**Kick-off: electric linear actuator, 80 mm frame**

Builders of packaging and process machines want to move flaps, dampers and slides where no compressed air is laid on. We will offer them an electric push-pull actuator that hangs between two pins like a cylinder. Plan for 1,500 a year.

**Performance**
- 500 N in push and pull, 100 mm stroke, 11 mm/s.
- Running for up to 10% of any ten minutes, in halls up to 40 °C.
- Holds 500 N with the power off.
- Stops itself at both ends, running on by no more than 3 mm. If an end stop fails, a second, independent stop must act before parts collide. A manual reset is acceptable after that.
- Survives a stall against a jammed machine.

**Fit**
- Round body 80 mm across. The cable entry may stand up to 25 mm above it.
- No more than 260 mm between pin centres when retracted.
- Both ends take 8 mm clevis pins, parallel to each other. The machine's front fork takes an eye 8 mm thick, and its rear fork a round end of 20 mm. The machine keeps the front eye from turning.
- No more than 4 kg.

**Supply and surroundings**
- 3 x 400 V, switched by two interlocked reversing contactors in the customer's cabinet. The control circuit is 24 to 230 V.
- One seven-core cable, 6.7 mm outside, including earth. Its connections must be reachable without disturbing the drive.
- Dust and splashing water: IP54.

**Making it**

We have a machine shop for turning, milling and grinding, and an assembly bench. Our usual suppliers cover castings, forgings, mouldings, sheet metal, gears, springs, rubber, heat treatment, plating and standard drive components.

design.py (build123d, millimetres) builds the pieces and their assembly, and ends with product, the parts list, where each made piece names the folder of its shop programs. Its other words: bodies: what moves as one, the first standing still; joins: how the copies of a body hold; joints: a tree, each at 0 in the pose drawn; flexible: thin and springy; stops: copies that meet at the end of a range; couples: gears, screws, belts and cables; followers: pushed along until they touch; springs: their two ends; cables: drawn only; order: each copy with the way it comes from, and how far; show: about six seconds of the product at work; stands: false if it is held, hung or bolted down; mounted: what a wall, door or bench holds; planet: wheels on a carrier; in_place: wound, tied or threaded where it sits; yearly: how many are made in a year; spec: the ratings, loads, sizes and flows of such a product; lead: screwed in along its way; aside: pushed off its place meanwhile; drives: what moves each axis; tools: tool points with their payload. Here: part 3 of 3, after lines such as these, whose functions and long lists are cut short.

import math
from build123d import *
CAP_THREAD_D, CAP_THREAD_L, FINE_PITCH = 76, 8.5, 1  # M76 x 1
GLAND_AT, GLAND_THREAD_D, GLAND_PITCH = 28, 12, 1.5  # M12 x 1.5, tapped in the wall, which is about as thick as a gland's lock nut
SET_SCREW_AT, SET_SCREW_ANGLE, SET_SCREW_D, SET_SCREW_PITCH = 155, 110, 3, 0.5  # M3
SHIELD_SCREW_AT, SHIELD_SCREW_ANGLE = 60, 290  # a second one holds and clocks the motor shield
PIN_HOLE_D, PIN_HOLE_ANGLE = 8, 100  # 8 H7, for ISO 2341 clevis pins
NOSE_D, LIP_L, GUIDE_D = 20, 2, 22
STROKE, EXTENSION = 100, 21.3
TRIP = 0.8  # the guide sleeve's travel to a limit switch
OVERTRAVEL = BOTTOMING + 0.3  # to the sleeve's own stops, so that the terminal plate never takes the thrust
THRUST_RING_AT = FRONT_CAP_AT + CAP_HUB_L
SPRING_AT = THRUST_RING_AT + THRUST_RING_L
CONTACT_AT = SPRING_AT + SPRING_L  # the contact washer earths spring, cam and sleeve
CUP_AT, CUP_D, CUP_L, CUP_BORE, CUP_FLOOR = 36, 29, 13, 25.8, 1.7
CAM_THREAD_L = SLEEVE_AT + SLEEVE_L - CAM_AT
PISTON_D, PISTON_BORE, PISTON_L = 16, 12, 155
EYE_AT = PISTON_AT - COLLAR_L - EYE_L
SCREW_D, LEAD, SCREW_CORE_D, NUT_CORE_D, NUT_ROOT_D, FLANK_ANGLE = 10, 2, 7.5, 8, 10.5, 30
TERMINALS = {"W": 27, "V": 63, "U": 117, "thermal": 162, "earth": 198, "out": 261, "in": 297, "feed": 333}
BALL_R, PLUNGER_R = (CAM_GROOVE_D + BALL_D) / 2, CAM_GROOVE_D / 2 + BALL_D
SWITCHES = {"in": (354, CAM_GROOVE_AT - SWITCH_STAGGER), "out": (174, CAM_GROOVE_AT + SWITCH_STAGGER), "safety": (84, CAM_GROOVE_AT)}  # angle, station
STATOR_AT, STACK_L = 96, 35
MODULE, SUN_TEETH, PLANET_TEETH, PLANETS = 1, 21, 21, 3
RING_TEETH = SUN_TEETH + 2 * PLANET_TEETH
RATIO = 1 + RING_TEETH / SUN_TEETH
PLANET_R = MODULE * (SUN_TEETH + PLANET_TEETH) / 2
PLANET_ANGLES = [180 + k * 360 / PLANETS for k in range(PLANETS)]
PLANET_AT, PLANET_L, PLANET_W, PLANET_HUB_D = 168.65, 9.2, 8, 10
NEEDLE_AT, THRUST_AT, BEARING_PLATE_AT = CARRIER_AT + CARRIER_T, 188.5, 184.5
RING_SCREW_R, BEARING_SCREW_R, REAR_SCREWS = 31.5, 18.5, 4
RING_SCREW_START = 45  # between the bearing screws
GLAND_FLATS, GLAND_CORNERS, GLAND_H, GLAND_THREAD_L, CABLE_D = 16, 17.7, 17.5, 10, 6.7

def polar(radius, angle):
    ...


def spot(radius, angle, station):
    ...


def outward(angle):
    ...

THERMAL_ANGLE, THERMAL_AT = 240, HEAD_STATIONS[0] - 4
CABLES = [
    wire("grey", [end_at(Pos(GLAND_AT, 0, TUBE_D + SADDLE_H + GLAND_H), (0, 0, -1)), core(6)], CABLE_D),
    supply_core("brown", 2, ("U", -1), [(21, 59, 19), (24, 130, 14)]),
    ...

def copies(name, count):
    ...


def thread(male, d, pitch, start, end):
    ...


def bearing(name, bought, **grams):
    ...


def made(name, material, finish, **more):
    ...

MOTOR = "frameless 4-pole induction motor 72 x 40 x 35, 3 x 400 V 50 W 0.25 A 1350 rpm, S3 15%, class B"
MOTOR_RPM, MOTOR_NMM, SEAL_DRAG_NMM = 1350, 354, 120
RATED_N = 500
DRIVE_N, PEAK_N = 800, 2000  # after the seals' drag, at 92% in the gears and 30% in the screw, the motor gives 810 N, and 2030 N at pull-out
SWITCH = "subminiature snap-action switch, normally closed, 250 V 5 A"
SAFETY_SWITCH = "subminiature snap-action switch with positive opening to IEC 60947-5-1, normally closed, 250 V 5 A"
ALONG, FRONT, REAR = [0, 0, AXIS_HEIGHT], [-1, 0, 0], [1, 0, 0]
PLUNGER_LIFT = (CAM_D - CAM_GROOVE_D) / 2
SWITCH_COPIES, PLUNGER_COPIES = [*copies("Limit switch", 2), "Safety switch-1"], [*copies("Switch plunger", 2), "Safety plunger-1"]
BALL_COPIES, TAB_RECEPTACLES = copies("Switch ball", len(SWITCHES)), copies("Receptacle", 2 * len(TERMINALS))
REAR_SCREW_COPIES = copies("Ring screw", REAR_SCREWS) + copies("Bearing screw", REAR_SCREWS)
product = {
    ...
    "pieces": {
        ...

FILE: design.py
        **made("Thrust ring", "aluminium 6061-T6", "aluminium"),
        **made("Centring spring", "spring steel", "blackened steel"),
        **made("Contact washer", "brass C260", "tin"),
        **made("Spring cup", "acetal (POM)", "white plastic"),
        **made("Switch cam", "brass C360", "brass", threads=[thread(False, NOSE_D, FINE_PITCH, 0, CAM_THREAD_L - 2)]),

        "Stator stack": {"bought": MOTOR, "material": "electrical steel M400-50A", "finish": "steel", "grams": 570},
        "Stator winding": {"bought": MOTOR, "material": "copper", "finish": "copper", "grams": 270},
        "Lacing": {"bought": "polyester lacing cord 0.8", "finish": "#d8cfa8 plastic", "grams": 0.5},
        "Rotor stack": {"bought": MOTOR, "material": "electrical steel M400-50A", "finish": "steel", "grams": 135},
        "Rotor cage": {"bought": MOTOR, "material": "aluminium", "finish": "aluminium", "grams": 20},
        "Thermal switch": {"bought": "bimetal thermal switch in a cap of reinforced insulation, opens at 125 C, 250 V 2.5 A", "finish": "blue plastic", "grams": 1},
        "Limit switch": {"bought": SWITCH, "finish": "black plastic", "grams": 2},
        "Switch plunger": {"bought": SWITCH, "finish": "red plastic", "grams": 0.1},
        "Safety switch": {"bought": SAFETY_SWITCH, "finish": "black plastic", "grams": 2},
        "Safety plunger": {"bought": SAFETY_SWITCH, "finish": "red plastic", "grams": 0.1},
        "Switch ball": {"bought": "BALL 6"},

        "Twin tab": {"bought": "twin tab 6.3 x 0.8 DIN 46244, screw-on, 16 A", "material": "brass C260", "finish": "tin", "grams": 1.2},
        "Receptacle": {"bought": "crimp receptacle 6.3 DIN 46247, push-on clip, 16 A", "material": "brass C260", "finish": "tin", "grams": 0.8},
        "Earth lug": {"bought": "angled crimp ring lug M3", "material": "copper", "finish": "tin", "grams": 0.3},
        "Earth washer": {"bought": "serrated safety washer S 3, 3.2 x 5.5 x 0.6", "material": "spring steel", "finish": "zinc steel", "grams": 0.06},
        "Lead sleeve": {"bought": "insulating sleeve 5.2 x 0.5", "material": "silicone", "finish": "black rubber", "grams": 0.4},
        "Cable tie": {"bought": "cable tie 2.5 mm", "material": "PA6", "finish": "white plastic", "grams": 0.08},
        "Cable gland": {"bought": "cable gland M12 x 1.5, long thread, 3 to 7 mm, IP68", "material": "brass C360", "finish": "nickel", "grams": 17,
                        "threads": [thread(True, GLAND_THREAD_D, GLAND_PITCH, 0, -GLAND_THREAD_L)]},
        **bearing("Front bearing", "sealed ball bearing 6806-2RS, 30 x 42 x 7", inner=9, outer=17),
        **bearing("Rear bearing", "sealed ball bearing 6005-2RS C3, 25 x 47 x 12", inner=26, outer=54),
        **bearing("Thrust bearing", "angular contact ball bearing 7000 A, 10 x 26 x 8, 30 degrees", inner=6, outer=13),
        **bearing("Needle bearing", "axial needle roller bearing AXK 1528 with two washers AS 1528, 15 x 28 x 4", washer=3, cage=7),
        "Wave washer": {"bought": "wave spring washer 37 x 41.4 x 0.3, 2.5 free, 40 N", "material": "spring steel", "finish": "blackened steel", "grams": 0.65, "flexible": True},
        "Guide bush": {"bought": "plain bearing bush 16 x 18 x 8, PTFE-lined", "material": "phosphor bronze", "finish": "bronze", "grams": 3},
        "Housing seal": {"bought": "ORING 71x1.5", "material": "rubber NBR"},
        "Cap seal": {"bought": "ORING 72x1.5", "material": "rubber NBR"},
        "Gland seal": {"bought": "ORING 12x1.5", "material": "rubber NBR"},
        "Sleeve seal": {"bought": "ORING 18x2", "material": "rubber NBR"},
        "Rod seal": {"bought": "ORING 15.5x1.3", "material": "rubber NBR"},
        "Snap ring": {"bought": "bore snap ring (circlip) SB 74 x 1.5", "material": "spring steel", "finish": "steel", "grams": 7, "flexible": True},
        "Set screw": {"bought": "ISO4026 M3x6"},
        "Key": {"bought": "parallel key DIN 6885 A 3 x 3 x 8", "material": "steel C45", "finish": "steel", "grams": 0.5},
        "Cap dowel": {"bought": "ISO2338 3x12"},
        "Plate pin": {"bought": "ISO2338 3x8"},
        "Lock nut": {"bought": "ISO4032 M8x1"},
        "Nut washer": {"bought": "small washer ISO 7092, 8.4 x 15 x 1.6", "material": "steel C45", "finish": "zinc steel", "grams": 1.5},
        "Sealing washer": {"bought": "self-centring bonded seal washer M4, 4.1 x 7.2 x 1", "material": "steel DC01", "finish": "zinc steel", "grams": 0.2},
        "Ring screw": {"bought": "ISO4762 M4x16"},
        "Bearing screw": {"bought": "ISO4762 M4x12"},
        "Tip screw": {"bought": "ISO4762 M3x8"},
        "Earth screw": {"bought": "ISO7380 M3x4"},
        "Terminal screw": {"bought": "TAPPING 2.9x6.5"},
        "Plate screw": {"bought": "TAPPING 2.9x9.5"},
    },
    "bodies": {
        "housing": ["Housing tube-1"],
        "piston": ["Piston tube-1", "Screw nut-1", "Stop collar-1", "Rod eye-1"],
        "screw": ["Lead screw-1", "Tip guide-1", "Tip screw-1", "Key-1", "Planet carrier-1", *copies("Planet pin", PLANETS),
                  "Needle bearing washer-1", "Thrust bearing inner-1", "Nut washer-1", "Lock nut-1"],
        "rotor": ["Rotor shaft-1", "Rotor stack-1", "Rotor cage-1", "Sun gear-1", "Front bearing inner-1", "Rear bearing inner-1"],
        **{f"planet {k}": [f"Planet-{k}"] for k in (1, 2, 3)},
        "sleeve": ["Guide sleeve-1", "Scraper ring-1", "Guide bush-1", "Sleeve seal-1", "Rod seal-1", "Switch cam-1"],
        "thrust ring": ["Thrust ring-1"],
        "spring cup": ["Spring cup-1", "Contact washer-1", "Receptacle-17", "Centring spring-1"],
        **{f"{name} ball": [ball] for name, ball in zip(SWITCHES, BALL_COPIES)},
        **{f"{name} plunger": [plunger] for name, plunger in zip(SWITCHES, PLUNGER_COPIES)},
    },
    "joins": [
        ["Stator stack-1", "Housing tube-1", "press"],  # shrunk in, with the tube heated
        ["Thermal switch-1", "Stator winding-1", "glue"],  # tied on and varnished with the winding
        *[[cord, "Stator winding-1", "tie"] for cord in copies("Lacing", 2)],
        # thread locker, which comes undone with tools; in the tube's wall it also seals
        ["Screw nut-1", "Piston tube-1", "glue"], ["Rod eye-1", "Piston tube-1", "glue"], ["Lock nut-1", "Lead screw-1", "glue"],
        ["Switch cam-1", "Guide sleeve-1", "glue"], ["Tip screw-1", "Lead screw-1", "glue"],
        *[[name, "Housing tube-1", "glue"] for name in ("Cable gland-1", "Earth screw-1", *copies("Set screw", 2))],
        *[[name, "Clamp ring-1", "glue"] for name in copies("Ring screw", REAR_SCREWS)],
        *[[name, "Bearing plate-1", "glue"] for name in copies("Bearing screw", REAR_SCREWS)],
        ["Rear pin-1", "Rear cap-1", "glue"],  # retaining compound seals it; the thrust bearing clamps its head
        ["Rotor stack-1", "Rotor shaft-1", "press"], ["Sun gear-1", "Rotor shaft-1", "press"],
        ["Front bearing inner-1", "Rotor shaft-1", "press"], ["Rear bearing inner-1", "Rotor shaft-1", "press"],
        ["Guide bush-1", "Guide sleeve-1", "press"], ["Scraper ring-1", "Guide sleeve-1", "press"],
        ["Cap dowel-1", "Clamp ring-1", "press"], ["Plate pin-1", "Bearing plate-1", "press"],
        ["Lead sleeve-1", "Terminal plate-1", "press"],  # soft, and squeezed in its hole like a grommet
        *[[pin, "Planet carrier-1", "press"] for pin in copies("Planet pin", PLANETS)],
        *[[name, f"Twin tab-{k // 2 + 1}", "clamp"] for k, name in enumerate(TAB_RECEPTACLES)],
        ["Receptacle-17", "Contact washer-1", "clamp"],
    ],
    "joints": [
        # the piston has no lock against turning, the driven machine holds it by the eye; its range is that between the limit switches
        {"name": "stroke", "type": "slide", "on": "housing", "moves": "piston", "at": ALONG, "axis": FRONT, "range": [-EXTENSION, STROKE - EXTENSION]},
        {"name": "screw", "type": "hinge", "on": "housing", "moves": "screw", "at": spot(0, 0, THRUST_AT + 4), "axis": REAR},
        {"name": "rotor", "type": "hinge", "on": "housing", "moves": "rotor", "at": spot(0, 0, STATOR_AT), "axis": REAR},
        *[{"name": f"planet {k}", "type": "hinge", "on": "screw", "moves": f"planet {k}", "at": spot(PLANET_R, angle, PLANET_AT + PLANET_L / 2), "axis": REAR}
          for k, angle in enumerate(PLANET_ANGLES, 1)],
        {"name": "sleeve", "type": "slide", "on": "housing", "moves": "sleeve", "at": ALONG, "axis": FRONT, "range": [-OVERTRAVEL, OVERTRAVEL]},
        {"name": "thrust ring", "type": "slide", "on": "housing", "moves": "thrust ring", "at": spot(0, 0, THRUST_RING_AT), "axis": REAR, "range": [0, OVERTRAVEL]},
        {"name": "spring cup", "type": "slide", "on": "housing", "moves": "spring cup", "at": spot(0, 0, CUP_AT), "axis": FRONT, "range": [0, OVERTRAVEL]},
        *[{"name": f"{name} {part}", "type": "slide", "on": "housing", "moves": f"{name} {part}", "at": spot(radius, angle, station),
           "axis": outward(angle), "range": [0, PLUNGER_LIFT + 0.1]}
          for part, radius in (("ball", BALL_R), ("plunger", PLUNGER_R)) for name, (angle, station) in SWITCHES.items()],
    ],
    "couples": [  # written from the piston back to the rotor, which is what drives
        {"follows": "screw", "drive": "stroke", "ratio": 360 / LEAD, "between": ["Lead screw-1", "Screw nut-1"]},
        {"follows": "rotor", "drive": "screw", "ratio": RATIO, "between": ["Sun gear-1", "Planet-1"], "planet": True},
        *[{"follows": f"planet {k}", "drive": "screw", "ratio": -RING_TEETH / PLANET_TEETH, "between": [f"Planet-{k}", "Gear housing-1"], "planet": True} for k in (1, 2, 3)],
    ],
    "followers": [
        {"joint": "thrust ring", "between": ["Thrust ring-1", "Guide sleeve-1"], "toward": -1},
        {"joint": "spring cup", "between": ["Contact washer-1", "Switch cam-1"], "toward": -1},
        # each switch's own spring keeps its plunger on the ball, and the ball on the cam
        *[{"joint": f"{name} ball", "between": [ball, "Switch cam-1"], "toward": -1} for name, ball in zip(SWITCHES, BALL_COPIES)],
        *[{"joint": f"{name} plunger", "between": [plunger, ball], "toward": -1} for name, plunger, ball in zip(SWITCHES, PLUNGER_COPIES, BALL_COPIES)],
    ],
    "stops": [
        {"joint": "sleeve", "at": OVERTRAVEL, "between": ["Guide sleeve-1", "Front cap-1"]},
        {"joint": "sleeve", "at": -OVERTRAVEL, "between": ["Switch cam-1", "Terminal plate-1"]},
    ],
    "springs": [{"copy": "Centring spring-1", "from": ["thrust ring", spot(0, 0, SPRING_AT)], "to": ["spring cup", spot(0, 0, CONTACT_AT)]}],
    "drives": [{"joint": "stroke", "by": ["Stator stack-1", "Rotor stack-1"], "rated": DRIVE_N, "peak": PEAK_N, "speed": round(MOTOR_RPM / RATIO * LEAD / 60)}],
    "tools": [{"on": "Rod eye-1", "at": spot(0, 0, EYE_AT + PISTON_D / 2), "payload_kg": RATED_N / 10}],
    "cables": CABLES,
    "order": [
        {"put": ["Housing tube-1"]},
        {"group": "stator", "steps": [
            {"put": ["Stator stack-1", "Stator winding-1"]},
            {"put": copies("Lacing", 2), "in_place": "tied"},
            {"put": ["Thermal switch-1"], "from": outward(THERMAL_ANGLE), "travel": 15}]},
        {"put": ["@stator"], "from": REAR, "travel": 120},
        {"group": "rotor", "steps": [
            {"put": ["Rotor shaft-1"]},
            {"put": ["Rotor stack-1", "Rotor cage-1"], "from": REAR, "travel": 80},
            {"put": ["Sun gear-1"], "from": REAR, "travel": 15},
            {"put": ["Rear bearing inner-1", "Rear bearing outer-1"], "from": REAR, "travel": 30},
            {"put": ["Gear housing-1"], "from": REAR, "travel": 40},
            {"put": ["Housing seal-1"], "from": FRONT, "travel": 20}]},
        {"put": ["@rotor"], "from": REAR, "travel": 135},
        {"put": ["Set screw-1"], "from": outward(SET_SCREW_ANGLE), "travel": 15},
        {"put": ["Front bearing inner-1", "Front bearing outer-1"], "from": FRONT, "travel": 80},  # pressed on, with an anvil under the sun
        {"group": "switch unit", "steps": [  # closed on the bench
            {"put": ["Terminal plate-1"]},
            {"put": copies("Twin tab", len(TERMINALS)), "from": FRONT, "travel": 10},
            {"put": copies("Terminal screw", len(TERMINALS)), "from": FRONT, "travel": 20},
            {"put": BALL_COPIES, "from": REAR, "travel": 15},
            *[{"put": [switch, plunger], "from": REAR, "travel": 15} for switch, plunger in zip(SWITCH_COPIES, PLUNGER_COPIES)],
            {"put": ["Motor shield-1"], "from": REAR, "travel": 20},
            {"put": copies("Plate screw", 3), "from": FRONT, "travel": 20},
            {"put": ["Wave washer-1"], "from": REAR, "travel": 15},  # stuck in with grease
            {"put": ["Lead sleeve-1"], "from": REAR, "travel": 35}]},  # at the tube's mouth, with the motor's leads, which come crimped
        {"put": ["@switch unit"], "from": FRONT, "travel": 80},
        {"put": ["Set screw-2"], "from": outward(SHIELD_SCREW_ANGLE), "travel": 15},
        {"put": ["Liner-1"], "from": FRONT, "travel": 60},
        *[{"put": [name], "path": [[0, 0, 15], [-40, 0, 0]]} for name in ("Earth washer-1", "Earth lug-1")],
        {"put": ["Earth screw-1"], "from": outward(90), "travel": 85},
        {"put": ["Saddle gasket-1"], "from": outward(90), "travel": 10},
        {"put": ["Saddle-1"], "from": outward(90), "travel": 10},
        {"put": ["Gland seal-1"], "from": outward(90), "travel": 10},
        {"put": ["Cable gland-1"], "from": outward(90), "travel": 15},
        {"put": TAB_RECEPTACLES, "from": FRONT, "travel": 50},
        {"group": "carrier", "steps": [
            {"put": ["Planet carrier-1"]},
            {"put": copies("Planet", PLANETS), "from": FRONT, "travel": 10},
            {"put": copies("Planet pin", PLANETS), "from": FRONT, "travel": 20}]},
        {"group": "bearing plate", "steps": [{"put": ["Bearing plate-1"]}, {"put": ["Plate pin-1"], "from": outward(PIN_HOLE_ANGLE + RING_SCREW_START), "travel": 10}]},
        {"group": "spindle", "steps": [  # set on the bench
            {"put": ["Lead screw-1"]},
            {"put": ["Key-1"], "from": outward(0), "travel": 10},
            {"put": ["@carrier"], "from": REAR, "travel": 45},
            {"put": ["Needle bearing washer-1", "Needle bearing cage-1"], "from": REAR, "travel": 30},
            {"put": ["@bearing plate"], "from": REAR, "travel": 25},
            {"put": ["Thrust bearing inner-1", "Thrust bearing outer-1"], "from": REAR, "travel": 20},
            {"put": ["Nut washer-1"], "from": REAR, "travel": 12},
            {"put": ["Lock nut-1"], "from": REAR, "travel": 12}]},
        {"put": ["@spindle"], "from": REAR, "travel": 180},
        {"group": "clamp ring", "steps": [{"put": ["Clamp ring-1"]}, {"put": ["Cap dowel-1"], "from": REAR, "travel": 10}]},
        {"put": ["@clamp ring"], "from": REAR, "travel": 30},
        {"put": ["Snap ring-1"], "from": REAR, "travel": 20},
        {"group": "rear cap", "steps": [
            {"put": ["Rear cap-1"]},
            {"put": ["Rear pin-1"], "from": FRONT, "travel": 40},
            {"put": ["Housing seal-2"], "from": FRONT, "travel": 8}]},
        {"put": ["@rear cap"], "from": REAR, "travel": 20},
        *[step for screw, washer in zip(REAR_SCREW_COPIES, copies("Sealing washer", 2 * REAR_SCREWS)) for step in (
            {"group": screw.lower(), "steps": [{"put": [screw]}, {"put": [washer], "from": FRONT, "travel": 20}]},
            {"put": [f"@{screw.lower()}"], "from": REAR, "travel": 30})],
        {"group": "piston", "steps": [{"put": ["Piston tube-1"]}, {"put": ["Screw nut-1"], "from": REAR, "travel": 20}]},
        {"put": ["@piston"], "from": FRONT, "travel": 130, "lead": LEAD, "at": ALONG},
        {"put": ["Tip guide-1"], "from": FRONT, "travel": 60},
        {"put": ["Tip screw-1"], "from": FRONT, "travel": 60},
        {"group": "guide", "steps": [
            {"put": ["Guide sleeve-1"]},
            {"put": ["Guide bush-1"], "from": FRONT, "travel": 15},
            {"put": ["Rod seal-1"], "from": FRONT, "travel": 8},
            {"put": ["Scraper ring-1"], "from": FRONT, "travel": 8},
            {"put": ["Sleeve seal-1"], "from": FRONT, "travel": 25},
            {"put": ["Thrust ring-1"], "from": REAR, "travel": 40},
            {"put": ["Centring spring-1"], "from": REAR, "travel": 35},
            {"put": ["Contact washer-1"], "from": REAR, "travel": 20},
            {"put": ["Spring cup-1"], "from": REAR, "travel": 15},
            {"put": ["Switch cam-1"], "from": REAR, "travel": 15}]},
        {"put": ["@guide"], "from": FRONT, "travel": 105,  # the cam's nose lifts the balls
         "aside": {copy: [0, *polar(PLUNGER_LIFT + 0.05, angle)] for (angle, _), *pair in zip(SWITCHES.values(), BALL_COPIES, PLUNGER_COPIES) for copy in pair}},
        {"put": ["Receptacle-17"], "from": FRONT, "travel": 40},
        {"put": ["Cable tie-1"], "in_place": "tied"},
        {"put": ["Cap seal-1"], "from": FRONT, "travel": 50},  # greased, and laid past the thread before the cap squeezes it
        {"put": ["Front cap-1"], "from": FRONT, "travel": 50},
        {"put": ["Stop collar-1"], "from": FRONT, "travel": 10},
        {"put": ["Rod eye-1"], "from": FRONT, "travel": 20},
    ],
    "show": [
        {"move": {"stroke": STROKE - EXTENSION - TRIP}, "seconds": 2.4, "steady": True},
        {"move": {"stroke": STROKE - EXTENSION, "sleeve": TRIP}, "seconds": 0.3, "steady": True},
        {"move": {"stroke": STROKE - EXTENSION - TRIP, "sleeve": 0}, "seconds": 0.3, "steady": True},
        {"move": {"stroke": TRIP - EXTENSION}, "seconds": 3, "steady": True},
        {"move": {"stroke": -EXTENSION, "sleeve": -TRIP}, "seconds": 0.3, "steady": True},
        {"move": {"stroke": TRIP - EXTENSION, "sleeve": 0}, "seconds": 0.3, "steady": True},
        {"move": {"stroke": 0}, "seconds": 0.6, "steady": True},
    ],
    "stands": False,
    "mounted": ["Rear pin-1"],  # in use it hangs between two clevis pins, and swings on both
    "spec": {
        "grams": 3500,
        "size": [275, 80, 102],
        "volts": 400, "watts": 110, "ip": 54,  # watts taken in, while it runs
        "work": [{"drive": "rotor", "by": "motor", "out": "stroke", "travel": STROKE, "newtons": RATED_N, "rated": MOTOR_NMM - SEAL_DRAG_NMM}],
        "loads": [{"on": "Rod eye-1", "newtons": PEAK_N, "way": way, "at": spot(0, 0, EYE_AT + PISTON_D / 2)} for way in (FRONT, REAR)],
    },
}
